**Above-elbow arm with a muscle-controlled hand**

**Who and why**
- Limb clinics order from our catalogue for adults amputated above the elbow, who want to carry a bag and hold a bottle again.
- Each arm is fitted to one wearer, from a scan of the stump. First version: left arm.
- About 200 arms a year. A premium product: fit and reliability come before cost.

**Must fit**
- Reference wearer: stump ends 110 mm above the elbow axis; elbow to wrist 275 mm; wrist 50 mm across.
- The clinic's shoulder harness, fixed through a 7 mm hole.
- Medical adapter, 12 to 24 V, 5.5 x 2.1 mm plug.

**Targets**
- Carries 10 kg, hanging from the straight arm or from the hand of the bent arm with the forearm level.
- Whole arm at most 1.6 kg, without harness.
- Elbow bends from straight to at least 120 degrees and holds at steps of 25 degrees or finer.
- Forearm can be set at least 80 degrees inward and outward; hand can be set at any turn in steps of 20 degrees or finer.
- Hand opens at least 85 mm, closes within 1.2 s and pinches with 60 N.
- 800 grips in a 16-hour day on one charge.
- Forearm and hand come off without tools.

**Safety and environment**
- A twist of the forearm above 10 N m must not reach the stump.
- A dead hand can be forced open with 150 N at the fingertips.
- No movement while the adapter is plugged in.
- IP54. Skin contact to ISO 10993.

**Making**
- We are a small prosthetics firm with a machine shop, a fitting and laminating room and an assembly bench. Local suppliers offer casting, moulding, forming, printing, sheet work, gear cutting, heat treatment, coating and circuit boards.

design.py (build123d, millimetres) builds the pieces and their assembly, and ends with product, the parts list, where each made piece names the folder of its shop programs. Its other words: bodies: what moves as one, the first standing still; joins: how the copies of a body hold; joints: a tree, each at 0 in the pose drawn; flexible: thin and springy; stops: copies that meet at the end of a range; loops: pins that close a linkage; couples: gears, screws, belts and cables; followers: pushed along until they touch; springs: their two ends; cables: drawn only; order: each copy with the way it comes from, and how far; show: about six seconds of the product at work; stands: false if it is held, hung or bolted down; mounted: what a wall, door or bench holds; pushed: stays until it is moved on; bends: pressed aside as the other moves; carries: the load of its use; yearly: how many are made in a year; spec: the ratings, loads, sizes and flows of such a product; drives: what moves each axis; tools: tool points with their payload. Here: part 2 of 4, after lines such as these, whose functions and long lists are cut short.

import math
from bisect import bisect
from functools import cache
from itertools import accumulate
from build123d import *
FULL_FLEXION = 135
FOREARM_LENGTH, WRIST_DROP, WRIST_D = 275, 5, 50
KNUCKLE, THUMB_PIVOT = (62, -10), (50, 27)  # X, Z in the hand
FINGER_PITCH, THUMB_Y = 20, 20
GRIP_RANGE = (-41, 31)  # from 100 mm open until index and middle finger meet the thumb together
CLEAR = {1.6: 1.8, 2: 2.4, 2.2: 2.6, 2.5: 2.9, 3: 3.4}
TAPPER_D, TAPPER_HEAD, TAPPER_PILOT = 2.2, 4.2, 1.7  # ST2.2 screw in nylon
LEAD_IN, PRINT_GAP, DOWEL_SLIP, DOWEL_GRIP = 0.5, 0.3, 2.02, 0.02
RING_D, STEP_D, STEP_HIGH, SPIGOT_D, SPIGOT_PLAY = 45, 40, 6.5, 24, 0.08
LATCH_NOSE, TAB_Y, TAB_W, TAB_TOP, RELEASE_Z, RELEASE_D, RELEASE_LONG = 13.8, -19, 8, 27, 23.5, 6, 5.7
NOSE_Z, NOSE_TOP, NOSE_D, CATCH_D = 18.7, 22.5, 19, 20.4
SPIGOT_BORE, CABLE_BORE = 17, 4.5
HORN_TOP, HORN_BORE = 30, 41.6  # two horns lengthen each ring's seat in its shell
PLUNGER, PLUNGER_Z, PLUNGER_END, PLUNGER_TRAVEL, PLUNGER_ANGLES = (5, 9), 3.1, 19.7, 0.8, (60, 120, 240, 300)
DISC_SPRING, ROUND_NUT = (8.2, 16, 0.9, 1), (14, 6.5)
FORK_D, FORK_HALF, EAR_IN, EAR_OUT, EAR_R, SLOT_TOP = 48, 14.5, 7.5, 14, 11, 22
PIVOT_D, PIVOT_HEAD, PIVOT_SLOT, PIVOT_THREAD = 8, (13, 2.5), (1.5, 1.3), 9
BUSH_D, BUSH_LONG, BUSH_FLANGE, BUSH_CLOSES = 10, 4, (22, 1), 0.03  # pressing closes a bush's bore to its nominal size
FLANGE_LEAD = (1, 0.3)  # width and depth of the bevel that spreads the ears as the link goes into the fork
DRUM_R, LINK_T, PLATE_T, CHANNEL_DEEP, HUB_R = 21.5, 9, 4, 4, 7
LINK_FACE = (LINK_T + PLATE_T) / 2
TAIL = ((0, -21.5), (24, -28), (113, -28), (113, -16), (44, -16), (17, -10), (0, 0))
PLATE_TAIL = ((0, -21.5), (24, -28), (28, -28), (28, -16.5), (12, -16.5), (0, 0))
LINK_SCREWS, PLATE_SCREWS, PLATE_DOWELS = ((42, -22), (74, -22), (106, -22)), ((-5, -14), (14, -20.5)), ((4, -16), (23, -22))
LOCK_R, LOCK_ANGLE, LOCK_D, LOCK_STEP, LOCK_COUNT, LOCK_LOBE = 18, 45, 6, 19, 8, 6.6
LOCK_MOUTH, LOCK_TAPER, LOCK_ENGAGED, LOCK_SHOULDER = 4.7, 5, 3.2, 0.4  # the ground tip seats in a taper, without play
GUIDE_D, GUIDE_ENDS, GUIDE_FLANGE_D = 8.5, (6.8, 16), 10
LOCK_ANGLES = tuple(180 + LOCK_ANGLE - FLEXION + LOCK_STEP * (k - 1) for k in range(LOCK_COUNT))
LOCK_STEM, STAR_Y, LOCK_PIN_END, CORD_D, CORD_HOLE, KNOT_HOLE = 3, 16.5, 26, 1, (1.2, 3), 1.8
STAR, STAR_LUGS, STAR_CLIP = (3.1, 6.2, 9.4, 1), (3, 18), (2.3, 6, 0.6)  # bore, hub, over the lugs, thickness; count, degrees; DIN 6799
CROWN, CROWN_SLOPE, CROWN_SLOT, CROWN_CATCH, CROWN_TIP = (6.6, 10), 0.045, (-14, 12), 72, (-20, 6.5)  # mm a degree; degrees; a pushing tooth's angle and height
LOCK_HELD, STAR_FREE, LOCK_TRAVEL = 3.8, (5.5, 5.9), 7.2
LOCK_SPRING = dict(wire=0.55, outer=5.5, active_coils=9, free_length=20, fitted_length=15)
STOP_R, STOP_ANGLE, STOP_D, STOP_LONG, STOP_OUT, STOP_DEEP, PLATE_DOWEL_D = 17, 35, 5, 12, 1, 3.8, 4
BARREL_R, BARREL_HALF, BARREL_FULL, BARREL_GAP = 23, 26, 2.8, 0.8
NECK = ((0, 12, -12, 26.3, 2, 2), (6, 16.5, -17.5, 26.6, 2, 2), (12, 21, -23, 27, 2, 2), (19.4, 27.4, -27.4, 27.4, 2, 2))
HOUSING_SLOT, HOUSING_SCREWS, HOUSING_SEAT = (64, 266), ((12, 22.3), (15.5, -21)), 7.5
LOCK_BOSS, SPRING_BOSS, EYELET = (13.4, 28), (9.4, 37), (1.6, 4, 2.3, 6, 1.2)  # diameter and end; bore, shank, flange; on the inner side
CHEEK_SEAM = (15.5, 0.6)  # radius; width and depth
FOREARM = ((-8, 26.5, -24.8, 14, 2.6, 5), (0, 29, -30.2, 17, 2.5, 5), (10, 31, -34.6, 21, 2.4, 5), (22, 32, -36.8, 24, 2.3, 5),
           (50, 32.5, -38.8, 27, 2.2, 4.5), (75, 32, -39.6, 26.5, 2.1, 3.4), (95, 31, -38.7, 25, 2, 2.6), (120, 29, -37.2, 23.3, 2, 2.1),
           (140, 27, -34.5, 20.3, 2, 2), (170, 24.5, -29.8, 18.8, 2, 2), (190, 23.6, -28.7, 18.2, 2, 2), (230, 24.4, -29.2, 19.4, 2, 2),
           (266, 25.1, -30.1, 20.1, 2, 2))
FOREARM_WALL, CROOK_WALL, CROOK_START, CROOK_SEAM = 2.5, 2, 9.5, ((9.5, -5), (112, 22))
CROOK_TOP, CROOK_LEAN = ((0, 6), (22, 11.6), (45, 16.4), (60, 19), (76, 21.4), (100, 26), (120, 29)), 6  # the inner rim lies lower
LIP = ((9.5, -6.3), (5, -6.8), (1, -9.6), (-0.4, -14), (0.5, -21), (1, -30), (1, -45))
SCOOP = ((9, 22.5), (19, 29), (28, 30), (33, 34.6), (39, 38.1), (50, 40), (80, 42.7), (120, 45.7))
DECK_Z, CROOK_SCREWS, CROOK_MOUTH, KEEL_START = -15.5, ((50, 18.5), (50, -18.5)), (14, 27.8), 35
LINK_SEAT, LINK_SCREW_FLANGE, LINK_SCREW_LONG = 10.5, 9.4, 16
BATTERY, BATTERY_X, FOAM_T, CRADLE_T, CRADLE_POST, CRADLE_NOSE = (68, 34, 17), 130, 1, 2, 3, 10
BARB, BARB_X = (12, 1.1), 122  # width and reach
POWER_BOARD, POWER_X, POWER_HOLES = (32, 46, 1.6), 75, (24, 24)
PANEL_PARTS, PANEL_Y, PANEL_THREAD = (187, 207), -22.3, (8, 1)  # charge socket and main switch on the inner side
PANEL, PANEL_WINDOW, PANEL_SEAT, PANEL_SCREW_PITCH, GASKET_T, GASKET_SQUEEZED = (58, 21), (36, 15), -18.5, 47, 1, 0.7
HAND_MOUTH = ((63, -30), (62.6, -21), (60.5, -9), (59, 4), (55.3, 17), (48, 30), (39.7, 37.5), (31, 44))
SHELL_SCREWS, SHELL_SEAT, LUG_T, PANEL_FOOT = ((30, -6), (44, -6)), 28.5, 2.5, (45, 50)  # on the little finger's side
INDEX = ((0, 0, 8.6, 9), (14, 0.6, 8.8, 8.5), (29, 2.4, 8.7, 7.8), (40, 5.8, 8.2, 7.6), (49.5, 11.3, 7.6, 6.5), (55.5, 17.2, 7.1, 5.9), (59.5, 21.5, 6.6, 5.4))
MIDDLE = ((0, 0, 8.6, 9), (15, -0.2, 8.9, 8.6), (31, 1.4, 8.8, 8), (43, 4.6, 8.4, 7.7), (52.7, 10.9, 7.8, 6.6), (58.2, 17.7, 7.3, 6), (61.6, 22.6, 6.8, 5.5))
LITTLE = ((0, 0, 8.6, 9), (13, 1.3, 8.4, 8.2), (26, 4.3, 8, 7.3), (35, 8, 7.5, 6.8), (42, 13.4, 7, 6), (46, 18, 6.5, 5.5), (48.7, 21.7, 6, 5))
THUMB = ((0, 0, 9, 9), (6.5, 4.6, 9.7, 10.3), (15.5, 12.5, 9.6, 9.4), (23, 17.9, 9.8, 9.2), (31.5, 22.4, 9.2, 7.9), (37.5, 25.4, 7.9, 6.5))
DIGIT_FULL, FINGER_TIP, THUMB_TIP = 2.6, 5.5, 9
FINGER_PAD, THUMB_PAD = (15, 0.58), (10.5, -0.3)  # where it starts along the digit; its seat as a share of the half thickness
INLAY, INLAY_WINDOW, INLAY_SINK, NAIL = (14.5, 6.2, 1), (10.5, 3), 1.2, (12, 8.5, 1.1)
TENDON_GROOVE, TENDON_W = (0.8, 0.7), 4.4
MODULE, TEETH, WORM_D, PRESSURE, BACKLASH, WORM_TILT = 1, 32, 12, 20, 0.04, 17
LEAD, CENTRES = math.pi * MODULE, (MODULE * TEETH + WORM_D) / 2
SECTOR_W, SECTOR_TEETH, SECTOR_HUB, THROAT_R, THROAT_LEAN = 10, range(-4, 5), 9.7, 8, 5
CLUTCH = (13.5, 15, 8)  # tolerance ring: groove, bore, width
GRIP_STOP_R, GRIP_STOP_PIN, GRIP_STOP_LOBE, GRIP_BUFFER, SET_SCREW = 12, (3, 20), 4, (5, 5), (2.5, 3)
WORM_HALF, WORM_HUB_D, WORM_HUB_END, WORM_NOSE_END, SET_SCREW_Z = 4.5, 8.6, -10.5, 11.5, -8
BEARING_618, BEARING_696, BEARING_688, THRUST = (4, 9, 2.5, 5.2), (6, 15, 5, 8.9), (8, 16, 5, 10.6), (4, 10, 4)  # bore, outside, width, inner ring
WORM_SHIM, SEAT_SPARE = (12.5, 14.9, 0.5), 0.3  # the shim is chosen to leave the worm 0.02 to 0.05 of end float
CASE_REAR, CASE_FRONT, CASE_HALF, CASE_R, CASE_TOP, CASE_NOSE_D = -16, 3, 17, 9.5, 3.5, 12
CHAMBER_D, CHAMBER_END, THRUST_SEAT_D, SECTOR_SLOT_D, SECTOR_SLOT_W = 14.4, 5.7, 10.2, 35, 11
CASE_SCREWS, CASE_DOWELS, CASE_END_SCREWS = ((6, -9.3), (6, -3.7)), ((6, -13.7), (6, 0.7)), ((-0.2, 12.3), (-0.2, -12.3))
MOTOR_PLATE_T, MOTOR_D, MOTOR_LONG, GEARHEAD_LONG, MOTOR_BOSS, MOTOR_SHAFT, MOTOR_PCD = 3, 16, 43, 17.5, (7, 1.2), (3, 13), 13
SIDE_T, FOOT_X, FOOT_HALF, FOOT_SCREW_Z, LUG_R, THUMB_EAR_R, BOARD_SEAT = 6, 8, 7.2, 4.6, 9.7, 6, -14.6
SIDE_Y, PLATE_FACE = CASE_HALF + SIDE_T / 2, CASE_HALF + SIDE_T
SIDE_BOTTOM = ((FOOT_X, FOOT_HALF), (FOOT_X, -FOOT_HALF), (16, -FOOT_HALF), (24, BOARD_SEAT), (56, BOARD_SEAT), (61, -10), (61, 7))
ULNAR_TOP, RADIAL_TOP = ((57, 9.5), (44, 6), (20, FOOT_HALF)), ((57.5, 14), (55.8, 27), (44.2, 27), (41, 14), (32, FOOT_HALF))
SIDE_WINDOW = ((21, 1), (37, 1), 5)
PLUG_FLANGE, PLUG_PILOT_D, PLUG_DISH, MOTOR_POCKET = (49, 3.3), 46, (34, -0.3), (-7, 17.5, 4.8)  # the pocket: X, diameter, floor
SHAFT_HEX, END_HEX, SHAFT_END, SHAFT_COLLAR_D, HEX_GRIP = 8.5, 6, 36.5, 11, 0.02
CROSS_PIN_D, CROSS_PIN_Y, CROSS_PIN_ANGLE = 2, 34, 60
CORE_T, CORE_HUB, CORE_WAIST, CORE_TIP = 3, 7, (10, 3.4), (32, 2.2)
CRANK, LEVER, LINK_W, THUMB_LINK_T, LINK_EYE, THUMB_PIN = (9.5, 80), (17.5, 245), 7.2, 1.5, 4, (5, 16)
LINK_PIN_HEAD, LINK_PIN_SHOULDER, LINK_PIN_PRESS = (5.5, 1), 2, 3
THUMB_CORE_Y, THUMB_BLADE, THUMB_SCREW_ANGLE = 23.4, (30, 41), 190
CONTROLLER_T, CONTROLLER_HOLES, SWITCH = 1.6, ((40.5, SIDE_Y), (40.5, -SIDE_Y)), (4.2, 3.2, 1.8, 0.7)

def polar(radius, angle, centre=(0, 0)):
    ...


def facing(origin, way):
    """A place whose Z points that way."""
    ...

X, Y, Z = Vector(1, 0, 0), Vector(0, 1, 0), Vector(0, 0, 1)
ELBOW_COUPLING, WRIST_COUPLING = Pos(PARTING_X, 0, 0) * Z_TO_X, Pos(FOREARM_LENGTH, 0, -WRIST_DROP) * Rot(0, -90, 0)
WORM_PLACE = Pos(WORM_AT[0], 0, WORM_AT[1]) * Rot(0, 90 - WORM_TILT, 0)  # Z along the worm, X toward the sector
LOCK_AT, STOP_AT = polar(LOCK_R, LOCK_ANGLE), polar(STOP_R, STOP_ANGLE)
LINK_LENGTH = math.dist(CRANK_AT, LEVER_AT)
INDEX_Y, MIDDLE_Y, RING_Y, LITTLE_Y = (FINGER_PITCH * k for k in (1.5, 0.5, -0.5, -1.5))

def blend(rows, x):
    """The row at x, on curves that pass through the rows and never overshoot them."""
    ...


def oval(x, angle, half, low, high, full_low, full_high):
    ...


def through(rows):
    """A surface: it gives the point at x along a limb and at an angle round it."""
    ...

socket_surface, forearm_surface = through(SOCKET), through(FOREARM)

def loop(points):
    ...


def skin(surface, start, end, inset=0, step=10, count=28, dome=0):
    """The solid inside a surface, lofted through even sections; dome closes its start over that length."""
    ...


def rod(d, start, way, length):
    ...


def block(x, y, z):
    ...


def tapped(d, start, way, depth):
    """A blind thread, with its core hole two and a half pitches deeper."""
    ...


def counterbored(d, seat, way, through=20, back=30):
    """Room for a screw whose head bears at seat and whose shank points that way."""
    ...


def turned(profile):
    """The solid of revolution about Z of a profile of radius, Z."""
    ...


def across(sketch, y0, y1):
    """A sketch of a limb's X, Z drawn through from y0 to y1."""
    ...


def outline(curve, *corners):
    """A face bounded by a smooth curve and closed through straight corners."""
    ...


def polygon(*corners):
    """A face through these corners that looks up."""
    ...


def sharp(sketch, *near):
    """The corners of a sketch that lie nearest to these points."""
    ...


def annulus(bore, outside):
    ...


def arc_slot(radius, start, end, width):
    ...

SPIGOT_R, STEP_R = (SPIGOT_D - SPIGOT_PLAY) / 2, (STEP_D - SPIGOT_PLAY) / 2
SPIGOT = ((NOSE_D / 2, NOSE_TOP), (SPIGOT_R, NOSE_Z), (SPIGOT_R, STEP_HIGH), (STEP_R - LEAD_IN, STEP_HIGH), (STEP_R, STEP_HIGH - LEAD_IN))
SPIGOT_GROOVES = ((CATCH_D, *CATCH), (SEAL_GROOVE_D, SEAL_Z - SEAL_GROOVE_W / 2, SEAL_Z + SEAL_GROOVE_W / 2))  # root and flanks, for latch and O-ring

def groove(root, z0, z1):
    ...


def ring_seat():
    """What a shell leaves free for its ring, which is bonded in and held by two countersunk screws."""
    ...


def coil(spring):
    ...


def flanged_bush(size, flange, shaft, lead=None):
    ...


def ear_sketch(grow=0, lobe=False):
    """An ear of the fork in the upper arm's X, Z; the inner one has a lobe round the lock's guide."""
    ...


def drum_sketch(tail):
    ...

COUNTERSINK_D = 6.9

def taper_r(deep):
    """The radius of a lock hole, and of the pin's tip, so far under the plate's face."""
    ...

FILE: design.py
def make_lock_plate():
    with BuildPart() as plate:
        extrude(drum_sketch(PLATE_TAIL), amount=PLATE_T)
        Hole(BUSH_D / 2)
        with Locations(*[polar(LOCK_R, angle) for angle in LOCK_ANGLES]):
            Cone(taper_r(PLATE_T), taper_r(0), PLATE_T, align=(Align.CENTER, Align.CENTER, Align.MIN), mode=Mode.SUBTRACT)
        with Locations(*PLATE_DOWELS):
            Hole(PLATE_DOWEL_D / 2)
        with Locations(*[(*at, PLATE_T) for at in PLATE_SCREWS]):
            CounterSinkHole(CLEAR[3] / 2, COUNTERSINK_D / 2, counter_sink_angle=90)
    return plate.part


def make_pivot_bush():
    return flanged_bush((BUSH_D, BUSH_LONG), BUSH_FLANGE, PIVOT_D, FLANGE_LEAD)


PIVOT_R, PIVOT_LONG = PIVOT_D / 2 - 0.01, 2 * EAR_OUT + 2 * DISC_SPRING[3] + ROUND_NUT[1] + 0.5
PIVOT_PROFILE = ((PIVOT_R - 0.7, PIVOT_LONG), (PIVOT_R, PIVOT_LONG - 0.7), (PIVOT_R, 0), (PIVOT_HEAD[0] / 2, 0), (PIVOT_HEAD[0] / 2, -PIVOT_HEAD[1]))


def make_pivot_pin():
    """Its end has an M8 x 1 thread; the slot holds it while the drag is set."""
    (wide, deep), top = PIVOT_SLOT, -PIVOT_HEAD[1]
    with BuildPart() as pin:
        add(turned(((0, PIVOT_LONG), *PIVOT_PROFILE, (0, top))))
        add(block((-PIVOT_D, PIVOT_D), (-wide / 2, wide / 2), (top, top + deep)), mode=Mode.SUBTRACT)
    return pin.part


# The lock's pieces have Z outward from the middle of the elbow
GUIDE_R = GUIDE_D / 2 + 0.015
GUIDE_PROFILE = ((GUIDE_R - 0.3, GUIDE_ENDS[0]), (GUIDE_R, GUIDE_ENDS[0] + 0.4), (GUIDE_R, EAR_OUT), (GUIDE_FLANGE_D / 2, EAR_OUT), (GUIDE_FLANGE_D / 2, GUIDE_ENDS[1]))


def make_lock_guide():
    return turned((*GUIDE_PROFILE, (LOCK_D / 2, GUIDE_ENDS[1]), (LOCK_D / 2, GUIDE_ENDS[0])))


LOCK_PIN_R, LOCK_TIP, LOCK_NECK, KNOT_Y = LOCK_D / 2 - 0.015, LINK_FACE - LOCK_ENGAGED, LINK_FACE + LOCK_SHOULDER, LOCK_PIN_END - CORD_HOLE[1]
LOCK_SHANK = ((taper_r(LOCK_ENGAGED), LOCK_TIP), (taper_r(-LOCK_SHOULDER), LOCK_NECK), (LOCK_PIN_R, LOCK_NECK + 0.4), (LOCK_PIN_R, STAR_Y))
LOCK_TAIL = ((LOCK_STEM / 2, STAR_Y), (LOCK_STEM / 2, LOCK_PIN_END - 0.3), (LOCK_STEM / 2 - 0.3, LOCK_PIN_END))
CLIP_Y = STAR_Y + STAR[3] + 0.1
LOCK_GROOVE, LOCK_SEAT = (STAR_CLIP[0], CLIP_Y - 0.05, CLIP_Y + STAR_CLIP[2]), CLIP_Y + STAR_CLIP[2]


def make_lock_pin():
    """The cord enters its end, and is knotted in the cross hole."""
    with BuildPart() as pin:
        add(turned(((0, LOCK_TIP), *LOCK_SHANK, *LOCK_TAIL, (0, LOCK_PIN_END))))
        add(groove(*LOCK_GROOVE), mode=Mode.SUBTRACT)
        add(rod(CORD_HOLE[0], (0, 0, LOCK_PIN_END), -Z, CORD_HOLE[1]), mode=Mode.SUBTRACT)
        add(rod(KNOT_HOLE, (-LOCK_STEM, 0, KNOT_Y), X, 2 * LOCK_STEM), mode=Mode.SUBTRACT)
    return pin.part


def star_sketch():
    (bore, hub, tips, _), (count, wide) = STAR, STAR_LUGS
    with BuildSketch() as star:
        with PolarLocations(0, count):
            add(polygon((0, 0), polar(tips / 2, -wide / 2), polar(tips / 2, wide / 2)))
        Circle(hub / 2)
        Circle(bore / 2, mode=Mode.SUBTRACT)
    return star.sketch


def make_lock_star():
    with BuildPart() as star:
        extrude(star_sketch(), amount=STAR[3])
    return star.part


def make_lock_spring():
    return coil(LOCK_SPRING)


def barrel(grow=0):
    """The elbow's rounded body, about Y."""
    radius, half = BARREL_R + grow, BARREL_HALF + grow
    with BuildPart() as body:
        with BuildSketch():
            with BuildLine():
                points = [oval(0, angle, radius, -half, half, BARREL_FULL, BARREL_FULL) for angle in range(-90, 91, 10)]
                Spline(*[(abs(p.Y), p.Z) for p in points], tangents=((1, 0), (-1, 0)))
                Line((0, half), (0, -half))
            make_face()
        revolve(axis=Axis.Y)
    return body.part


neck_surface = through(NECK)


@cache
def elbow_housing():
    top, slot_half = NECK[-1][0], LINK_FACE + 0.8
    with BuildPart() as housing:
        add(barrel())
        add(skin(neck_surface, NECK[0][0], top + 1, step=6))
        split(bisect_by=Plane.YZ.offset(top), keep=Keep.BOTTOM)
        add(across(ear_sketch(0.2), -EAR_OUT - 0.2, EAR_OUT + 0.2), mode=Mode.SUBTRACT)
        add(rod(2 * DRUM_R + 1.4, (0, -slot_half, 0), Y, 2 * slot_half), mode=Mode.SUBTRACT)
        first, last = HOUSING_SLOT
        add(across(polygon((0, 0), *(polar(50, -first - (last - first) * k / 4) for k in range(5))), -slot_half, slot_half), mode=Mode.SUBTRACT)
        add(rod(PIVOT_HEAD[0] + 1, (0, 0, 0), Y, EAR_OUT + PIVOT_HEAD[1] + 0.5), mode=Mode.SUBTRACT)
        add(rod(DISC_SPRING[1] + 1, (0, 0, 0), -Y, PIVOT_LONG - EAR_OUT + 0.3), mode=Mode.SUBTRACT)
        add(rod(STOP_D + 0.6, (STOP_AT[0], 0, STOP_AT[1]), Y, EAR_OUT + STOP_OUT + 0.3), mode=Mode.SUBTRACT)
        for (x, z), side in zip(HOUSING_SCREWS, (1, -1)):
            add(counterbored(TAPPER_D, (x, side * HOUSING_SEAT, z), Y * -side, HOUSING_SEAT), mode=Mode.SUBTRACT)
            add(rod(TAPPER_PILOT, (x, 0, z), Y * -side, 6.5), mode=Mode.SUBTRACT)
    return housing.part


def make_outer_housing():
    radius, width = CHEEK_SEAM
    with BuildPart() as half:
        add(elbow_housing())
        split(bisect_by=Plane.ZX, keep=Keep.TOP)
        with BuildPart(mode=Mode.SUBTRACT):  # the seam round the cheek
            add(across(annulus(2 * radius - width, 2 * radius + width), EAR_OUT, 2 * BARREL_HALF))
            add(barrel(-width), mode=Mode.SUBTRACT)
    return half.part


LOCK_PLACE = facing((LOCK_AT[0], 0, LOCK_AT[1]), -Y)
SPRING_END, CROWN_END = LOCK_SEAT + LOCK_SPRING["fitted_length"], STAR_Y + LOCK_TRAVEL + STAR[3] + 1.7
STAR_STEP = 180 / STAR_LUGS[0]
CATCH_HIGH = LOCK_HELD + CROWN_SLOPE * (CROWN_CATCH - STAR_LUGS[1] - CROWN_SLOT[1])  # the tips of the teeth that hold


def crown_tooth(first, last, tip, slope, base):
    """A saw tooth between two angles, whose helical ramp starts at its tip."""
    r0, r1 = CROWN[0] / 2, CROWN[1] / 2 + 0.5
    ramp = [(angle, STAR_Y + tip + slope * (angle - first)) for angle in (first + (last - first) * k / 4 for k in range(5))]
    return Solid.make_loft([Rot(0, 0, angle) * Wire.make_polygon(((r0, 0, base), (r1, 0, base), (r1, 0, z), (r0, 0, z))) for angle, z in ramp])


def make_inner_housing():
    """Its boss holds the alternator's two crowns of teeth and the lock's spring, and leads the cord out"""
    (wide, wide_end), (slim, end), track, spring = LOCK_BOSS, SPRING_BOSS, CROWN[1] / 2, LOCK_SPRING["outer"] / 2 + PRINT_GAP
    mouth, floor, throat, shank = GUIDE_FLANGE_D / 2 + PRINT_GAP, GUIDE_ENDS[1] + PRINT_GAP, EYELET[0] / 2 + 0.1, EYELET[1] / 2 + 0.05
    with BuildPart() as half:
        add(elbow_housing())
        split(bisect_by=Plane.ZX, keep=Keep.BOTTOM)
        add(LOCK_PLACE * turned(((0, EAR_OUT + 0.5), (wide / 2, EAR_OUT + 0.5), (wide / 2, wide_end), (slim / 2, wide_end + 2), (slim / 2, end - 1), (slim / 2 - 1, end), (0, end))))
        add(across(ear_sketch(0.2, lobe=True), -EAR_OUT - 0.2, 0), mode=Mode.SUBTRACT)
        add(LOCK_PLACE * turned(((0, EAR_OUT), (mouth, EAR_OUT), (mouth, floor), (track, floor), (track, CROWN_END), (spring, CROWN_END), (spring, SPRING_END),
                                 (throat, SPRING_END), (throat, end - EYELET[2]), (shank, end - EYELET[2]), (shank, end), (0, end))), mode=Mode.SUBTRACT)
        for k in range(STAR_LUGS[0]):
            turn = LOCK_PLACE * Rot(0, 0, 2 * STAR_STEP * k)
            add(turn * crown_tooth(CROWN_SLOT[1], CROWN_CATCH, CATCH_HIGH, -CROWN_SLOPE, floor))
            add(turn * crown_tooth(CROWN_CATCH, CROWN_SLOT[0] + 2 * STAR_STEP, CATCH_HIGH, -CROWN_SLOPE, floor))
        for k in range(2 * STAR_LUGS[0]):
            add(LOCK_PLACE * Rot(0, 0, STAR_STEP * k) * crown_tooth(CROWN_TIP[0], CROWN_TIP[0] + STAR_STEP, CROWN_TIP[1], CROWN_SLOPE, CROWN_END + 0.5))
    return half.part


# ================================================================ forearm
FLEXED = Rot(0, FULL_FLEXION - 180, 0)  # the upper arm as the forearm sees it
BOARD_SCREWS = [(POWER_X + i * POWER_HOLES[0] / 2, j * POWER_HOLES[1] / 2) for i in (-1, 1) for j in (-1, 1)]
POWER_Z = DECK_Z + CRADLE_T + CRADLE_POST
PANEL_AT, PANEL_BACK = (sum(PANEL_PARTS) / 2, -WRIST_DROP), PANEL_SEAT - GASKET_SQUEEZED
PANEL_SCREWS, PANEL_SCREW_SEAT = [(PANEL_AT[0] + side * PANEL_SCREW_PITCH / 2, PANEL_AT[1]) for side in (1, -1)], PANEL_BACK - 2.4


def seam_z(x):
    (x0, z0), (x1, z1) = CROOK_SEAM
    return z0 + (z1 - z0) * (x - x0) / (x1 - x0)


def over_seam(start, lift=0):
    return across(polygon((start, seam_z(start) + lift), (150, seam_z(150) + lift), (150, 60), (start, 60)), -50, 50)


def panel_outline(size, grow=0):
    with BuildSketch() as face:
        with Locations(PANEL_AT):
            RectangleRounded(size[0] + 2 * grow, size[1] + 2 * grow, size[1] / 3 + grow)
    return face.sketch


def make_forearm_shell():
    start, end = FOREARM[0][0], FOREARM[-1][0]
    tail_face, (tail_end, tail_bottom), keel_top = LINK_FACE - LINK_T, TAIL[2], DECK_Z - 0.7
    nose, bar = BATTERY_X + BATTERY[0] / 2 + 2 * PRINT_GAP, DECK_Z + CRADLE_NOSE + PRINT_GAP
    with BuildPart() as shell:
        add(skin(forearm_surface, start, end, step=8))
        with BuildPart(mode=Mode.SUBTRACT):
            add(skin(forearm_surface, 5, FOREARM_LENGTH - HORN_TOP, FOREARM_WALL))
            # A keel with two bulkheads takes the link's tail; posts for cradle and cover, a bar over the cradle's nose, a frame for the switch panel
            add(block((KEEL_START, tail_end + 1), (-LINK_SEAT, LINK_FACE + 3), (-50, keel_top)), mode=Mode.SUBTRACT)
            add([block((x - FOREARM_WALL / 2, x + FOREARM_WALL / 2), (-40, 40), (-50, keel_top)) for x, _ in LINK_SCREWS[::2]], mode=Mode.SUBTRACT)
            add([rod(LINK_SCREW_FLANGE + 3.4, (x, -LINK_SEAT + 1, z), -Y, 40) for x, z in LINK_SCREWS], mode=Mode.SUBTRACT)
            add(block((nose, nose + 4), (-40, 40), (bar, bar + FOREARM_WALL)), mode=Mode.SUBTRACT)
            add([rod(6, (x, y, DECK_Z), -Z, 30) for x, y in (*BOARD_SCREWS, *CROOK_SCREWS)], mode=Mode.SUBTRACT)
            add(block((BATTERY_X + 10, BATTERY_X + 12), (-40, 40), (-50, DECK_Z)), mode=Mode.SUBTRACT)
            add(across(panel_outline(PANEL, 2), -40, PANEL_SEAT + FOREARM_WALL), mode=Mode.SUBTRACT)
            add([rod(6, (x, PANEL_SEAT, z), Y, 8) for x, z in PANEL_SCREWS], mode=Mode.SUBTRACT)
        add(over_seam(CROOK_START - 1), mode=Mode.SUBTRACT)
        add(across(outline(LIP, (-20, LIP[-1][1]), (-20, 40), (CROOK_START, 40)), -50, 50), mode=Mode.SUBTRACT)
        add(barrel(BARREL_GAP), mode=Mode.SUBTRACT)
        add(block((-10, 12), (-LINK_FACE - 0.5, LINK_FACE + 0.5), (tail_bottom - 0.3, 0)), mode=Mode.SUBTRACT)
        add(block((KEEL_START - 1, tail_end + 2), (tail_face, LINK_FACE + PRINT_GAP), (tail_bottom - 0.2, DECK_Z)), mode=Mode.SUBTRACT)
        for room in ring_seat():
            add(WRIST_COUPLING * room, mode=Mode.SUBTRACT)
        add(WRIST_COUPLING * rod(RELEASE_D + 0.8, (0, -15, RELEASE_Z), -Y, 20), mode=Mode.SUBTRACT)
        add([rod(4 + PRINT_GAP, (x, 0, z), -Y, LINK_SEAT) + rod(LINK_SCREW_FLANGE + 0.6, (x, -LINK_SEAT, z), -Y, 30) for x, z in LINK_SCREWS], mode=Mode.SUBTRACT)
        add([rod(TAPPER_PILOT, (x, y, DECK_Z), -Z, 8.5) for x, y in (*BOARD_SCREWS, *CROOK_SCREWS)], mode=Mode.SUBTRACT)
        add(across(panel_outline(PANEL, PRINT_GAP), -40, PANEL_SEAT), mode=Mode.SUBTRACT)
        add(across(panel_outline(PANEL_WINDOW), -40, 0), mode=Mode.SUBTRACT)
        add([rod(TAPPER_PILOT, (x, PANEL_SEAT, z), Y, 7) for x, z in PANEL_SCREWS], mode=Mode.SUBTRACT)
    return shell.part


def make_switch_panel():
    """Switch and charge socket are fitted and wired on the bench, and their plugs pass through the window"""
    with BuildPart() as panel:
        add(skin(forearm_surface, FOREARM[0][0], FOREARM[-1][0], step=8))
        add(across(panel_outline(PANEL), -40, PANEL_BACK), mode=Mode.INTERSECT)
        for x in PANEL_PARTS:
            add(rod(PANEL_THREAD[0] + PRINT_GAP, (x, PANEL_Y, -WRIST_DROP), Y, 8) + rod(11.5, (x, PANEL_Y, -WRIST_DROP), -Y, 8), mode=Mode.SUBTRACT)
        add([counterbored(TAPPER_D, (x, PANEL_SCREW_SEAT, z), Y) for x, z in PANEL_SCREWS], mode=Mode.SUBTRACT)
    return panel.part


def gasket_sketch():
    with BuildSketch() as gasket:
        add(panel_outline(PANEL))
        add(panel_outline(PANEL_WINDOW), mode=Mode.SUBTRACT)
        with Locations(*PANEL_SCREWS):
            Circle(CLEAR[TAPPER_D] / 2, mode=Mode.SUBTRACT)
    return gasket.sketch


def make_panel_gasket():
    """Drawn free; the panel squeezes it by three tenths."""
    with BuildPart() as gasket:
        extrude(gasket_sketch(), amount=GASKET_T)
    return gasket.part


def trough(grow=0):
    """The room that the turning socket takes at full flexion."""
    first, last = SCOOP[0][0], SCOOP[-1][0]
    points = [Vector(x, blend(SCOOP, x)[0]) for x in range(first, last + 1, 3)]
    edge = [p + Z.cross(points[min(k + 1, len(points) - 1)] - points[max(k - 1, 0)]).normalized() * grow for k, p in enumerate(points)]
    with BuildPart() as room:
        revolve(outline(edge, (edge[-1].X, 0), (edge[0].X, 0)), axis=Axis.X)
    return FLEXED * Rot(90, 0, 0) * room.part


def make_crook_cover():
    """Its trough takes the socket at full flexion."""
    def over_top(drop):
        return Rot(CROOK_LEAN, 0, 0) * across(outline([(x, z - drop) for x, z in CROOK_TOP], (CROOK_TOP[-1][0], 60), (CROOK_TOP[0][0], 60)), -50, 50)

    with BuildPart() as cover:
        add(skin(forearm_surface, FOREARM[0][0], FOREARM[-1][0], step=8))
        add(over_seam(CROOK_START, 0.1), mode=Mode.INTERSECT)
        add(block((26, 76), (-25, 25), (-12, 14)))
        add([rod(7.6, (x, y, DECK_Z), Z, 10) for x, y in CROOK_SCREWS])
        with BuildPart(mode=Mode.SUBTRACT):
            add(skin(forearm_surface, CROOK_START + CROOK_WALL, 104, CROOK_WALL + 0.2))
            add(over_top(CROOK_WALL), mode=Mode.SUBTRACT)
            add(trough(CROOK_WALL), mode=Mode.SUBTRACT)
            add([rod(8, (x, y, DECK_Z - 1), Z, 30) for x, y in CROOK_SCREWS], mode=Mode.SUBTRACT)
        add(over_top(0), mode=Mode.SUBTRACT)
        add(trough(), mode=Mode.SUBTRACT)
        add(barrel(BARREL_GAP), mode=Mode.SUBTRACT)
        add(block((0, CROOK_MOUTH[0]), (-CROOK_MOUTH[1], CROOK_MOUTH[1]), (0, 30)), mode=Mode.SUBTRACT)  # its cheeks lift past the turntable's flange
        add([counterbored(TAPPER_D, (x, y, DECK_Z + 2.5), -Z) for x, y in CROOK_SCREWS], mode=Mode.SUBTRACT)
    return cover.part


def make_battery_cradle():
    length, width, height = BATTERY
    rear, front, side = BATTERY_X - length / 2 - PRINT_GAP, BATTERY_X + length / 2 + PRINT_GAP, width / 2 + PRINT_GAP
    with BuildPart() as cradle:
        add(block((POWER_X - POWER_BOARD[0] / 2, front + CRADLE_T), (-16, 16), (0, CRADLE_T)))
        add(block((rear - CRADLE_T, front - 16), (-side - 1.6, side + 1.6), (0, height - 2)))
        add(block((front, front + CRADLE_T), (-12, 12), (0, CRADLE_NOSE)))
        add(block((rear, front), (-side, side), (CRADLE_T, 40)), mode=Mode.SUBTRACT)
        add(block((rear - 3, rear + 1), (-13, 13), (8, 40)), mode=Mode.SUBTRACT)
        # Two barbed arms hold the pack down on its pad
        (wide, reach), top = BARB, CRADLE_T + FOAM_T + height
        add([block((x - 0.5, x + 0.5), (-side - 2, side + 2), (CRADLE_T + 1, 40)) for x in (BARB_X - wide / 2 - 0.5, BARB_X + wide / 2 + 0.5)], mode=Mode.SUBTRACT)
        with BuildSketch(Plane.YZ.offset(BARB_X)):
            add(polygon((side, CRADLE_T), (side + 1.6, CRADLE_T), (side + 1.6, top + 1.6), (side, top + 1.6), (side - reach, top - 0.5), (side - reach, top - 0.95), (side, top - 2.25)))
            mirror(about=Plane.YZ)
        extrude(amount=wide / 2, both=True)
        with BuildSketch():
            with Locations(*BOARD_SCREWS):
                Circle(2.8)
        extrude(amount=CRADLE_T + CRADLE_POST)
        with Locations(*BOARD_SCREWS):
            Hole(CLEAR[TAPPER_D] / 2)
    return cradle.part


def foam_sketch():
    with BuildSketch() as pad:
        RectangleRounded(BATTERY[0] - 4, BATTERY[1] - 6, 3)
    return pad.sketch


def make_foam_pad():
    with BuildPart() as pad:
        extrude(foam_sketch(), amount=FOAM_T)
    return pad.part


def make_power_board():
    with BuildPart() as board:
        with BuildSketch():
            RectangleRounded(*POWER_BOARD[:2], 2)
            with GridLocations(*POWER_HOLES, 2, 2):
                Circle(2.7 / 2, mode=Mode.SUBTRACT)
        extrude(amount=POWER_BOARD[2])
    return board.part


# ================================================================ hand: wrist plug and chassis
PLUG_R, PLUG_BACK, PLUG_SCREW_SEAT, PLUG_WEB = PLUG_FLANGE[0] / 2, -PLUG_FLANGE[1], -3, NOSE_TOP - 4
PLUG_OUTSIDE = (*SPIGOT, (STEP_R, -0.05), (PLUG_R - 0.4, -0.05), (PLUG_R, -0.45), (PLUG_R, PLUG_BACK))
PLUG_PILOT = ((PLUG_PILOT_D / 2, PLUG_BACK), (PLUG_PILOT_D / 2, LEAD_IN - FOOT_X), (PLUG_PILOT_D / 2 - LEAD_IN, -FOOT_X))
PLUG_DISH_PROFILE = ((PLUG_DISH[0] / 2, -FOOT_X), (PLUG_DISH[0] / 2, PLUG_DISH[1]), (SPIGOT_BORE / 2, PLUG_DISH[1]))
PLUG_SCREWS = [(i * FOOT_SCREW_Z, j * SIDE_Y) for i in (-1, 1) for j in (-1, 1)]
PLUG_PLACE, FOOT_DOWEL_DEEP, FOOT_THREAD, BOARD_THREAD = Rot(0, -90, 0), 3, 6, 5
PLUNGER_PLACES = [facing((0, 0, PLUNGER_Z), polar(1, angle)) for angle in PLUNGER_ANGLES]


def make_wrist_plug():
    with BuildPart() as plug:
        add(turned((*PLUG_OUTSIDE, *PLUG_PILOT, *PLUG_DISH_PROFILE, (SPIGOT_BORE / 2, PLUG_WEB), (CABLE_BORE / 2, PLUG_WEB), (CABLE_BORE / 2, NOSE_TOP))))
        add([groove(*g) for g in SPIGOT_GROOVES], mode=Mode.SUBTRACT)
        add(rod(MOTOR_POCKET[1], (MOTOR_POCKET[0], 0, MOTOR_POCKET[2]), -Z, FOOT_X), mode=Mode.SUBTRACT)
        add([place * rod(PLUNGER[0], (0, 0, 0), Z, STEP_D) for place in PLUNGER_PLACES], mode=Mode.SUBTRACT)
        add([counterbored(2.5, (x, y, PLUG_SCREW_SEAT), -Z) for x, y in PLUG_SCREWS], mode=Mode.SUBTRACT)
        add([rod(DOWEL_SLIP, (0, side * SIDE_Y, -FOOT_X), Z, FOOT_DOWEL_DEEP + 0.5) for side in (1, -1)], mode=Mode.SUBTRACT)
    return plug.part


def from_case(x, z):
    """A point of the gear case in the hand's X, Z."""
    p = (WORM_PLACE * Pos(x, 0, z)).position
    return p.X, p.Z

SIDE_SCREWS, SIDE_DOWELS = ([from_case(*at) for at in places] for places in (CASE_SCREWS, CASE_DOWELS))
SIDE_SCREW_SEAT, LUG_BORE, LUG_SEAT = 2.7, 13.6, BEARING_688[1] - 0.01
THUMB_EYE, THUMB_SCREW_WAY = THUMB_PIN[0] + 0.03, Vector(polar(1, THUMB_SCREW_ANGLE))


def side_sketch(radial):
    with BuildSketch() as side:
        add(polygon(*SIDE_BOTTOM, *(RADIAL_TOP if radial else ULNAR_TOP)))
        with Locations(KNUCKLE):
            Circle(LUG_R)
        fillet(sharp(side, SIDE_BOTTOM[2], (53.5, BOARD_SEAT), (61, -0.4)), 3.5)
        if radial:
            with Locations(THUMB_PIVOT):
                Circle(THUMB_EAR_R - 0.2)
            fillet(sharp(side, *RADIAL_TOP[3:]), 6)
    return side.sketch


def side_window():
    first, last, width = SIDE_WINDOW
    with BuildSketch() as window:
        with Locations(((first[0] + last[0]) / 2, first[1])):
            SlotCenterToCenter(last[0] - first[0], width)
    return window.sketch


def side_plate(radial):
    """X, Y are the hand's X, Z; the face against the gear case is Z = SIDE_T on the thumb's side, Z = 0 on the other."""
    inner, inward = (SIDE_T, Z) if radial else (0, -Z)
    with BuildPart() as plate:
        extrude(side_sketch(radial), amount=SIDE_T)
        extrude(side_window(), amount=SIDE_T, mode=Mode.SUBTRACT)
        add(rod(LUG_SEAT, (*KNUCKLE, inner), -inward, BEARING_688[2]), mode=Mode.SUBTRACT)
        with Locations(KNUCKLE):
            Hole(LUG_BORE / 2)
        with Locations(*SIDE_DOWELS):
            Hole(DOWEL_SLIP / 2)
        add([counterbored(2.5, Vector(*at, SIDE_T - inner) + inward * SIDE_SCREW_SEAT, inward) for at in SIDE_SCREWS], mode=Mode.SUBTRACT)
        add([tapped(2.5, (FOOT_X, side * FOOT_SCREW_Z, SIDE_T / 2), X, FOOT_THREAD) for side in (1, -1)], mode=Mode.SUBTRACT)
        add(rod(2, (FOOT_X, 0, SIDE_T / 2), X, FOOT_DOWEL_DEEP + 0.5), mode=Mode.SUBTRACT)
        add(tapped(2, (CONTROLLER_HOLES[0][0], BOARD_SEAT, SIDE_T / 2), Y, BOARD_THREAD), mode=Mode.SUBTRACT)
        if radial:
            with Locations(THUMB_PIVOT):
                Hole(THUMB_EYE / 2)
            add(rod(SET_SCREW[0], (*THUMB_PIVOT, SIDE_T / 2), THUMB_SCREW_WAY, 2 * THUMB_EAR_R), mode=Mode.SUBTRACT)
        else:
            with Locations(*SHELL_SCREWS):
                Hole(2.5 / 2)
    return plate.part


def make_thumb_side_plate():
    return side_plate(radial=True)


def make_heel_side_plate():
    return side_plate(radial=False)


def case_sketch():
    with BuildSketch() as case:
        add(polygon((CASE_R, -CASE_HALF), (CASE_R, CASE_HALF), (-CASE_TOP, CASE_HALF), (-CASE_TOP, -CASE_HALF)))
        Circle(CASE_R - 0.5)
        fillet([v for v in case.vertices() if abs(v.X + CASE_TOP) < 0.01 and abs(v.Y) < 10], 4.5)
    return case.sketch


CASE_SWELL_D, CASE_CHAMBER_END, CASE_SIDE_THREAD, CASE_DOWEL_DEEP, KEY_ACCESS_D = 17, CHAMBER_END + 1, 5.5, 3, 3
JOURNAL_Z = CASE_REAR + WORM_SHIM[2]


def make_gear_case():
    with BuildPart() as case:
        extrude(Pos(0, 0, CASE_REAR) * case_sketch(), amount=CASE_FRONT - CASE_REAR)
        add(rod(CASE_SWELL_D, (0, 0, CASE_FRONT), Z, CASE_CHAMBER_END - CASE_FRONT))
        add(rod(CASE_NOSE_D, (0, 0, CASE_FRONT), Z, WORM_NOSE_END - CASE_FRONT))
        for d, end in ((BEARING_696[1], WORM_HUB_END + SEAT_SPARE), (CHAMBER_D, CHAMBER_END), (THRUST_SEAT_D, WORM_HALF + THRUST[2]), (BEARING_618[1], WORM_NOSE_END)):
            add(rod(d, (0, 0, CASE_REAR), Z, end - CASE_REAR), mode=Mode.SUBTRACT)
        add(rod(SECTOR_SLOT_D, (CENTRES, -SECTOR_SLOT_W / 2, 0), Y, SECTOR_SLOT_W), mode=Mode.SUBTRACT)
        add(rod(KEY_ACCESS_D, (0, 0, SET_SCREW_Z), -X, 10), mode=Mode.SUBTRACT)
        add([rod(2.5, (x, y, CASE_REAR), Z, CASE_FRONT - CASE_REAR) for x, y in CASE_END_SCREWS], mode=Mode.SUBTRACT)
        for side in (1, -1):
            add([tapped(2.5, (x, side * CASE_HALF, z), Y * -side, CASE_SIDE_THREAD) for x, z in CASE_SCREWS], mode=Mode.SUBTRACT)
            add([rod(2, (x, side * CASE_HALF, z), Y * -side, CASE_DOWEL_DEEP + 0.5) for x, z in CASE_DOWELS], mode=Mode.SUBTRACT)
    return case.part


MOTOR_SCREW_SEAT = 1.3


def make_motor_plate():
    with BuildPart() as plate:
        extrude(case_sketch(), amount=MOTOR_PLATE_T)
        Hole(MOTOR_BOSS[0] / 2)
        add([counterbored(1.6, (0, side * MOTOR_PCD / 2, MOTOR_SCREW_SEAT), -Z) for side in (1, -1)], mode=Mode.SUBTRACT)
        with Locations(*CASE_END_SCREWS):
            Hole(CLEAR[2.5] / 2)
    return plate.part


# ================================================================ hand: gearing
WORM_TIP, WORM_ROOT = WORM_D / 2 + MODULE, WORM_D / 2 - 1.25 * MODULE
WORM_GAP = LEAD / 2 + BACKLASH - 2.5 * MODULE * math.tan(math.radians(PRESSURE))  # at the root
WORM_NOSE_R, WORM_JOURNAL_R = BEARING_618[0] / 2, BEARING_696[0] / 2
WORM_FRONT = ((WORM_NOSE_R - 0.3, WORM_NOSE_END), (WORM_NOSE_R, WORM_NOSE_END - 0.3), (WORM_NOSE_R, WORM_HALF), (WORM_HUB_D / 2, WORM_HALF), (WORM_TIP, WORM_HALF - 0.9))
WORM_REAR = ((WORM_TIP, 0.9 - WORM_HALF), (WORM_HUB_D / 2, -WORM_HALF), (WORM_HUB_D / 2, WORM_HUB_END), (WORM_JOURNAL_R, WORM_HUB_END),
             (WORM_JOURNAL_R, JOURNAL_Z + 0.3), (WORM_JOURNAL_R - 0.3, JOURNAL_Z))
WORM_BORE_DEEP = 10.5


def make_worm():
    """One start, right hand, hardened flanks; its lead angle under 5 degrees holds the grip without current."""
    with BuildPart() as gap:
        with BuildLine() as path:
            Helix(LEAD, LEAD, WORM_D / 2)
        with BuildSketch(Plane.XZ):
            mouth = WORM_GAP / 2 + (WORM_TIP + 0.2 - WORM_ROOT) * math.tan(math.radians(PRESSURE))
            Polygon((WORM_ROOT, -WORM_GAP / 2), (WORM_TIP + 0.2, -mouth), (WORM_TIP + 0.2, mouth), (WORM_ROOT, WORM_GAP / 2), align=None)
        sweep(path=path.line, is_frenet=True)
    with BuildPart() as worm:
        add(Rot(0, 0, 100) * turned(((0, WORM_NOSE_END), *WORM_FRONT, *WORM_REAR, (0, JOURNAL_Z))))
        for turn in range(-2, 2):
            add(Pos(0, 0, turn * LEAD) * gap.part, mode=Mode.SUBTRACT)
        add(rod(MOTOR_SHAFT[0], (0, 0, JOURNAL_Z), Z, WORM_BORE_DEEP), mode=Mode.SUBTRACT)
        add(rod(SET_SCREW[0], (0, 0, SET_SCREW_Z), -X, 5), mode=Mode.SUBTRACT)
    return worm.part


SECTOR_TIP, SECTOR_ROOT, TOOTH_ANGLE = MODULE * (TEETH / 2 + 1), MODULE * (TEETH / 2 - 1.25), 360 / TEETH
TOOTH_GAPS = [(k - 0.5) * TOOTH_ANGLE for k in (*SECTOR_TEETH, SECTOR_TEETH[-1] + 1)]
GRIP_STOP_ANGLE = math.degrees(math.acos((CENTRES - CASE_R - GRIP_BUFFER[0] / 2) / GRIP_STOP_R)) - GRIP_RANGE[0]
GRIP_STOP_AT = polar(GRIP_STOP_R, GRIP_STOP_ANGLE)


def sector_blank():
    first, last = TOOTH_GAPS[0], TOOTH_GAPS[-1]
    with BuildSketch() as blank:
        Circle(SECTOR_TIP)
        add(polygon((0, 0), *(polar(3 * SECTOR_TIP, a) for a in (first, (first + last) / 2, last))), mode=Mode.INTERSECT)
        Circle(SECTOR_HUB)
        add(arc_slot(GRIP_STOP_R - 1.5, last - 5, GRIP_STOP_ANGLE + 5, 2 * GRIP_STOP_LOBE))
        fillet(sharp(blank, polar(SECTOR_HUB, first), polar(SECTOR_HUB, GRIP_STOP_ANGLE + 27)), 3.5)
        fillet(sharp(blank, polar(SECTOR_ROOT, last)), 2.1)
    return blank.sketch


def tooth_flank(count):
    """Points of the involute flank of the gap that lies on X, from its root outward."""
    involute, pressure = lambda angle: math.tan(angle) - angle, math.radians(PRESSURE)
    base = MODULE * TEETH / 2 * math.cos(pressure)
    half = lambda r: TOOTH_ANGLE / 4 + math.degrees(BACKLASH / MODULE / TEETH + involute(math.acos(min(base / r, 1))) - involute(pressure))
    return [polar(r, half(r)) for r in (SECTOR_ROOT + (SECTOR_TIP + 0.3 - SECTOR_ROOT) * k / count for k in range(count + 1))]


def tooth_gap():
    """It curves round the worm and leans with its thread."""
    left, right = ([Vector(x, side * y) for x, y in tooth_flank(5)] for side in (1, -1))
    section = Wire([Edge.make_spline(right), Edge.make_line(right[-1], left[-1]), Edge.make_spline(left[::-1]), Edge.make_line(left[0], right[0])])
    throat = [polar(THROAT_R, 180 + angle, (THROAT_R, 0)) for angle in range(-48, 49, 16)]
    return Rot(-THROAT_LEAN, 0, 0) * Solid.make_loft([Pos(x, 0, z) * section for x, z in throat])


def hexagon(flats, turn=0):
    with BuildSketch() as section:
        RegularPolygon(flats / 2, 6, major_radius=False, rotation=turn)
    return section.sketch


def make_sector():
    """X points at the worm. The throated teeth are gashed, not hobbed; at assembly they are lapped in with their worm and packed with gear grease"""
    gap = tooth_gap()
    with BuildPart() as sector:
        extrude(sector_blank(), amount=SECTOR_W / 2, both=True)
        for angle in TOOTH_GAPS:
            add(Rot(0, 0, angle) * gap, mode=Mode.SUBTRACT)
        Hole(CLUTCH[1] / 2)
        with Locations(GRIP_STOP_AT):
            Hole((GRIP_STOP_PIN[0] - DOWEL_GRIP) / 2)
    return sector.part


SHAFT_SHOULDER, JOURNAL_END, END_D, HEX_D = CASE_HALF - 0.05, INDEX_Y - CORE_T / 2, 7.2, 10
COLLAR_END, LAND_END, LAND_R, CLUTCH_GROOVE = MIDDLE_Y - CORE_T / 2, SECTOR_W / 2, CLUTCH[1] / 2 - 0.025, (CLUTCH[0], -CLUTCH[2] / 2 - 0.1, CLUTCH[2] / 2 + 0.1)
SHAFT_PROFILE = ((END_D / 2 - 0.4, SHAFT_END), (END_D / 2, SHAFT_END - 0.4), (END_D / 2, JOURNAL_END),
                 (BEARING_688[0] / 2, JOURNAL_END - 0.7), (BEARING_688[0] / 2, SHAFT_SHOULDER), (HEX_D / 2 - 0.3, SHAFT_SHOULDER), (HEX_D / 2, SHAFT_SHOULDER - 0.3),
                 (HEX_D / 2, COLLAR_END), (SHAFT_COLLAR_D / 2, COLLAR_END), (SHAFT_COLLAR_D / 2, LAND_END), (LAND_R - 0.3, LAND_END), (LAND_R, LAND_END - 0.3))


def make_finger_shaft():
    """The finger cores are pressed on its hexagons. The sector grips it only through the clutch ring, which slips at 7 N m, or 100 N on the fingertips:
    the hand can be prised open without power, and gives way in a fall. Pressing the fingers back onto the thumb, with the drive closed, sets it again."""
    with BuildPart() as shaft:
        add(turned(((0, SHAFT_END), *SHAFT_PROFILE, (LAND_R, 0), (0, 0))))
        for flats, start in ((SHAFT_HEX, COLLAR_END), (END_HEX, JOURNAL_END)):
            with BuildSketch(Plane.XY.offset(start)):
                Circle(HEX_D)
                add(hexagon(flats), mode=Mode.SUBTRACT)
            extrude(amount=SHAFT_END, mode=Mode.SUBTRACT)
        add(Rot(0, 0, CROSS_PIN_ANGLE) * rod(CROSS_PIN_D, (0, -5, CROSS_PIN_Y), Y, 10), mode=Mode.SUBTRACT)
        mirror(about=Plane.XY)
        add(groove(*CLUTCH_GROOVE), mode=Mode.SUBTRACT)
    return shaft.part


# ================================================================ hand: digits
@cache
def spine(rows):
    """A digit's rows with the run along it in front."""
    run = [0, *accumulate(math.dist(a[:2], b[:2]) for a, b in zip(rows, rows[1:]))]
    return tuple((s, *row) for s, row in zip(run, rows))


def station(rows, run):
    """The section of a digit at that run: its place (X along, Z toward the palm), half width and half thickness."""
    held = min(max(run, 0), spine(rows)[-1][0])
    x, z, wide, thick = blend(spine(rows), held)
    behind, ahead = blend(spine(rows), held - 0.2), blend(spine(rows), held + 0.2)
    slope = math.degrees(math.atan2(ahead[1] - behind[1], ahead[0] - behind[0]))
    return Pos(x, 0, z) * Rot(0, -slope, 0) * Pos(run - held, 0, 0), wide, thick


@cache
def digit(rows, tip):
    """The skin of a finger or the thumb: a barrel on its pivot, a curved body, a domed tip."""
    length, root = spine(rows)[-1][0], rows[0][3]
    steps = round(length / 4)
    stations = [(-root * math.sin(math.radians(a)), math.cos(math.radians(a)) ** 0.2, math.cos(math.radians(a))) for a in (80, 62, 43, 22)]
    stations += [(length * k / steps, 1, 1) for k in range(steps + 1)]
    stations += [(length + tip * math.sin(math.radians(a)), *[math.cos(math.radians(a))] * 2) for a in (28, 55, 80)]
    sections = []
    for run, across_share, thick_share in stations:
        place, wide, thick = station(rows, run)
        points = [oval(0, 187 + 22.5 * k, wide * across_share, -thick * thick_share, thick * thick_share, DIGIT_FULL, DIGIT_FULL) for k in range(16)]
        sections.append(Wire([place * loop(points)]))
    return Solid.make_loft(sections)


def beside(rows, run, share, more=0):
    """X, Z of the point that lies a share of the half thickness toward the palm."""
    place, _, thick = station(rows, run)
    p = (place * Pos(0, 0, share * thick + more)).position
    return p.X, p.Z


def pad_seat(rows, tip, pad):
    """The curve on which a pad lies: it dips in at its start and crosses the tip."""
    (start, share), length = pad, spine(rows)[-1][0]
    side = math.copysign(1, share)
    middle = [beside(rows, start + 7 + (length - start - 11) * k / 4, share) for k in range(5)]
    return [beside(rows, start - 2, side * 1.3), beside(rows, start + 1.5, share + side * 0.2), *middle,
            beside(rows, length + 0.3 * tip, side * 0.1), beside(rows, length + 0.6 * tip, -side * 0.7), beside(rows, length + 0.9 * tip, -side * 1.5)]


def pad_room(rows, tip, pad, half=20):
    seat, side = pad_seat(rows, tip, pad), math.copysign(1, pad[1])
    far, top = seat[-1][0] + 25, 60 * side
    return across(outline(seat, (far, seat[-1][1]), (far, top), (seat[0][0], top)), -half, half)


def grip_pad(rows, tip, pad):
    with BuildPart() as body:
        add(digit(rows, tip))
        add(pad_room(rows, tip, pad), mode=Mode.INTERSECT)
    return body.part


def make_finger_pad():
    return grip_pad(INDEX, FINGER_TIP, FINGER_PAD)


def make_middle_pad():
    return grip_pad(MIDDLE, FINGER_TIP, FINGER_PAD)


def make_little_pad():
    return grip_pad(LITTLE, FINGER_TIP, FINGER_PAD)


def make_thumb_pad():
    return grip_pad(THUMB, THUMB_TIP, THUMB_PAD)


def inlay_place(rows):
    """On the back of the middle knuckle, Z outward."""
    place, _, thick = station(rows, spine(rows)[2][0])
    return place * Pos(0, 0, INLAY_SINK - thick) * Rot(180, 0, 0)


def lozenge(length, width):
    return polygon(*((i * x, i * y) for i in (1, -1) for x, y in ((length / 2, 0), (length / 2 - 0.4 * width, width / 2), (0.4 * width - length / 2, width / 2))))


def inlay_sketch():
    with BuildSketch() as inlay:
        add(lozenge(*INLAY[:2]))
        add(lozenge(*INLAY_WINDOW), mode=Mode.SUBTRACT)
    return inlay.sketch


def make_knuckle_inlay():
    with BuildPart() as inlay:
        extrude(inlay_sketch(), amount=INLAY[2])
    return inlay.part


def blade_sketch(hub, slope, tip=CORE_TIP, grow=0):
    (waist, half), (end, nose) = CORE_WAIST, tip
    with BuildSketch() as blade:
        with Locations(Rot(0, 0, slope)):
            Circle(hub + grow)
            add(polygon((0, -hub + 1 - grow), (waist, -half - grow), (end, -nose - grow), (end, nose + grow), (waist, half + grow), (0, hub - 1 + grow)))
        with Locations(polar(end, slope)):
            Circle(nose + grow)
    return blade.sketch


BLADE_SLOPE, LITTLE_SLOPE, SECTOR_SWEEP = 2, 8, (0, 121)


def finger_core_sketch(slope, crank=False):
    with BuildSketch() as core:
        add(blade_sketch(CORE_HUB, slope))
        if crank:
            SlotCenterPoint(polar(CRANK[0] / 2, CRANK[1]), polar(*CRANK), 6.6)
    return core.sketch


def finger_core(slope, flats, crank=False):
    with BuildPart() as core:
        extrude(finger_core_sketch(slope, crank), amount=CORE_T)
        extrude(hexagon(flats - HEX_GRIP, 30), amount=CORE_T, mode=Mode.SUBTRACT)
        if crank:
            with Locations(polar(*CRANK)):
                Hole(LINK_PIN_PRESS / 2)
    return core.part


def make_index_core():
    return finger_core(BLADE_SLOPE, END_HEX, crank=True)


def make_finger_core():
    return finger_core(BLADE_SLOPE, SHAFT_HEX)


def make_little_core():
    return finger_core(LITTLE_SLOPE, END_HEX)


def nail_room(rows, side):
    place, _, thick = station(rows, spine(rows)[-1][0] - 5)
    with BuildPart() as room:
        with BuildSketch(Plane(place * Pos(0, 0, side * (thick - NAIL[2])) * Rot(90 - 90 * side, 0, 0))):
            RectangleRounded(*NAIL[:2], 3.5)
        extrude(amount=4)
    return room.part


def finger(rows, slope, outer=0, inner=0):
    """outer: the side on which an end finger is closed; inner: the side on which the sector lies. The barrel steps in beside the lugs and the sector."""
    slot, knuckle = CORE_T / 2 + 0.1, spine(rows)[2][0]
    width, deep = TENDON_GROOVE
    with BuildPart() as body:
        add(digit(rows, FINGER_TIP))
        add(pad_room(rows, FINGER_TIP, FINGER_PAD), mode=Mode.SUBTRACT)
        add(across(blade_sketch(CORE_HUB, slope, grow=0.15), -slot, slot), mode=Mode.SUBTRACT)
        add(Rot(0, -slope, 0) * block((-15, 0), (-slot, slot), (-CORE_HUB - 0.15, CORE_HUB + 0.15)), mode=Mode.SUBTRACT)
        add([rod(2 * LUG_R + 1, (0, side * 6.7, 0), Y * side, 5) for side in (1, -1) if side != outer], mode=Mode.SUBTRACT)
        if outer:
            add(rod(8.5, (0, 0, 0), Y * -outer, 10) + rod(7.5, (0, 0, 0), Y * outer, SHAFT_END - INDEX_Y + 0.3), mode=Mode.SUBTRACT)
            add(Rot(0, -CROSS_PIN_ANGLE, 0) * rod(CROSS_PIN_D + 0.2, (-12, outer * (CROSS_PIN_Y - INDEX_Y), 0), X, 24), mode=Mode.SUBTRACT)
        else:
            add(rod(SHAFT_COLLAR_D + 1, (0, -10, 0), Y, 20), mode=Mode.SUBTRACT)
            with BuildSketch(mode=Mode.PRIVATE) as relief:
                Circle(SECTOR_HUB + 0.5)
                add(polygon((0, 0), *(polar(SECTOR_TIP + 0.7, angle) for angle in range(*SECTOR_SWEEP, 15))))
            add(across(relief.sketch, *sorted(inner * y for y in (MIDDLE_Y - SECTOR_W / 2 - PRINT_GAP, 12))), mode=Mode.SUBTRACT)
        # Tendon lines, the seat of the knuckle inlay, the nail
        line = [beside(rows, 3 + (knuckle - 8) * k / 4, -1, deep + 0.2) for k in range(5)]
        tendon = outline(line, (line[-1][0], -15), (line[0][0], -15))
        add([across(tendon, y, y + width) for y in (TENDON_W / 2, -TENDON_W / 2 - width)], mode=Mode.SUBTRACT)
        with BuildSketch(Plane(inlay_place(rows))):
            add(lozenge(INLAY[0] + 0.5, INLAY[1] + 0.4))
            add(lozenge(INLAY_WINDOW[0] - 0.7, INLAY_WINDOW[1] - 0.5), mode=Mode.SUBTRACT)
        extrude(amount=4, mode=Mode.SUBTRACT)
        add(nail_room(rows, -1), mode=Mode.SUBTRACT)
    return body.part


def make_index_finger():
    with BuildPart() as body:
        add(finger(INDEX, BLADE_SLOPE, outer=1))
        # Room for the crank and the thumb link
        add(across(polygon((-15, -1), (-6, 1.5), (-3, 4.6), (6, 4.6), (6.5, 15), (-15, 15)), -4.9, CORE_T / 2 + 0.1), mode=Mode.SUBTRACT)
    return body.part


def make_middle_finger():
    return finger(MIDDLE, BLADE_SLOPE, inner=-1)


def make_ring_finger():
    return finger(INDEX, BLADE_SLOPE, inner=1)


def make_little_finger():
    return finger(LITTLE, LITTLE_SLOPE, outer=-1)


THUMB_HUB, THUMB_PIN_END = 5.5, 27.6


def thumb_core_sketch():
    with BuildSketch() as core:
        add(blade_sketch(THUMB_HUB, THUMB_BLADE[1], (THUMB_BLADE[0], 2.2)))
        SlotCenterPoint(polar(LEVER[0] / 2, LEVER[1]), polar(*LEVER), 7)
    return core.sketch


def make_thumb_core():
    with BuildPart() as core:
        extrude(thumb_core_sketch(), amount=CORE_T)
        Hole(THUMB_EYE / 2)
        with Locations(polar(*LEVER)):
            Hole(LINK_PIN_PRESS / 2)
    return core.part


def make_thumb():
    ear, core = (CASE_HALF - 0.2 - THUMB_Y, THUMB_CORE_Y - THUMB_Y), (THUMB_CORE_Y - THUMB_Y - 0.1, THUMB_CORE_Y - THUMB_Y + CORE_T + 0.1)
    with BuildPart() as body:
        add(digit(THUMB, THUMB_TIP))
        add(pad_room(THUMB, THUMB_TIP, THUMB_PAD), mode=Mode.SUBTRACT)
        add(across(blade_sketch(THUMB_HUB, THUMB_BLADE[1], (THUMB_BLADE[0], 2.2), 0.15), *core), mode=Mode.SUBTRACT)
        with BuildSketch(mode=Mode.PRIVATE) as swing:
            Circle(THUMB_EAR_R + 0.4)
            ahead, behind = polar(THUMB_EAR_R + 0.39, 20), polar(THUMB_EAR_R + 0.39, THUMB_BLADE[1] + 90)
            add(polygon(ahead, polar(25, -68, ahead), (-25, -25), polar(25, THUMB_BLADE[1] + 180, behind), behind))
        add(across(swing.sketch, ear[0], core[1]), mode=Mode.SUBTRACT)
        # The pin slips in from the palm's side, and is pushed out again through the small hole
        add(rod(THUMB_PIN[0] + PRINT_GAP, (0, THUMB_PIN_END - THUMB_Y + 0.2, 0), -Y, 20) + rod(2.2, (0, 0, 0), Y, 15), mode=Mode.SUBTRACT)
        add(nail_room(THUMB, 1), mode=Mode.SUBTRACT)
    return body.part


def thumb_link_sketch():
    with BuildSketch() as link:
        SlotCenterPoint((LINK_LENGTH / 2, 0), (0, 0), LINK_W)
    return link.sketch


def make_thumb_link():
    with BuildPart() as link:
        extrude(thumb_link_sketch(), amount=THUMB_LINK_T)
        with Locations((0, 0), (LINK_LENGTH, 0)):
            Hole(LINK_EYE / 2)
    return link.part


LINK_PIN_R, LINK_PIN_RUN = LINK_PIN_PRESS / 2 + 0.015, LINK_EYE / 2 - 0.025
LINK_PIN_PROFILE = ((LINK_PIN_R - 0.3, CORE_T), (LINK_PIN_R, CORE_T - 0.4), (LINK_PIN_R, 0), (LINK_PIN_RUN, 0), (LINK_PIN_RUN, -LINK_PIN_SHOULDER),
                    (LINK_PIN_HEAD[0] / 2, -LINK_PIN_SHOULDER), (LINK_PIN_HEAD[0] / 2, -LINK_PIN_SHOULDER - LINK_PIN_HEAD[1]))


def make_link_pin():
    """The seat is knurled, and bites in the core's hole."""
    return turned(((0, CORE_T), *LINK_PIN_PROFILE, (0, LINK_PIN_PROFILE[-1][1])))


# ================================================================ hand: covers
PALM_SCREW_SEAT = CASE_FRONT + 2


def before_mouth(shift=0):
    return across(outline([(x + shift, z) for x, z in HAND_MOUTH], (100, HAND_MOUTH[-1][1]), (100, HAND_MOUTH[0][1])), -60, 60)
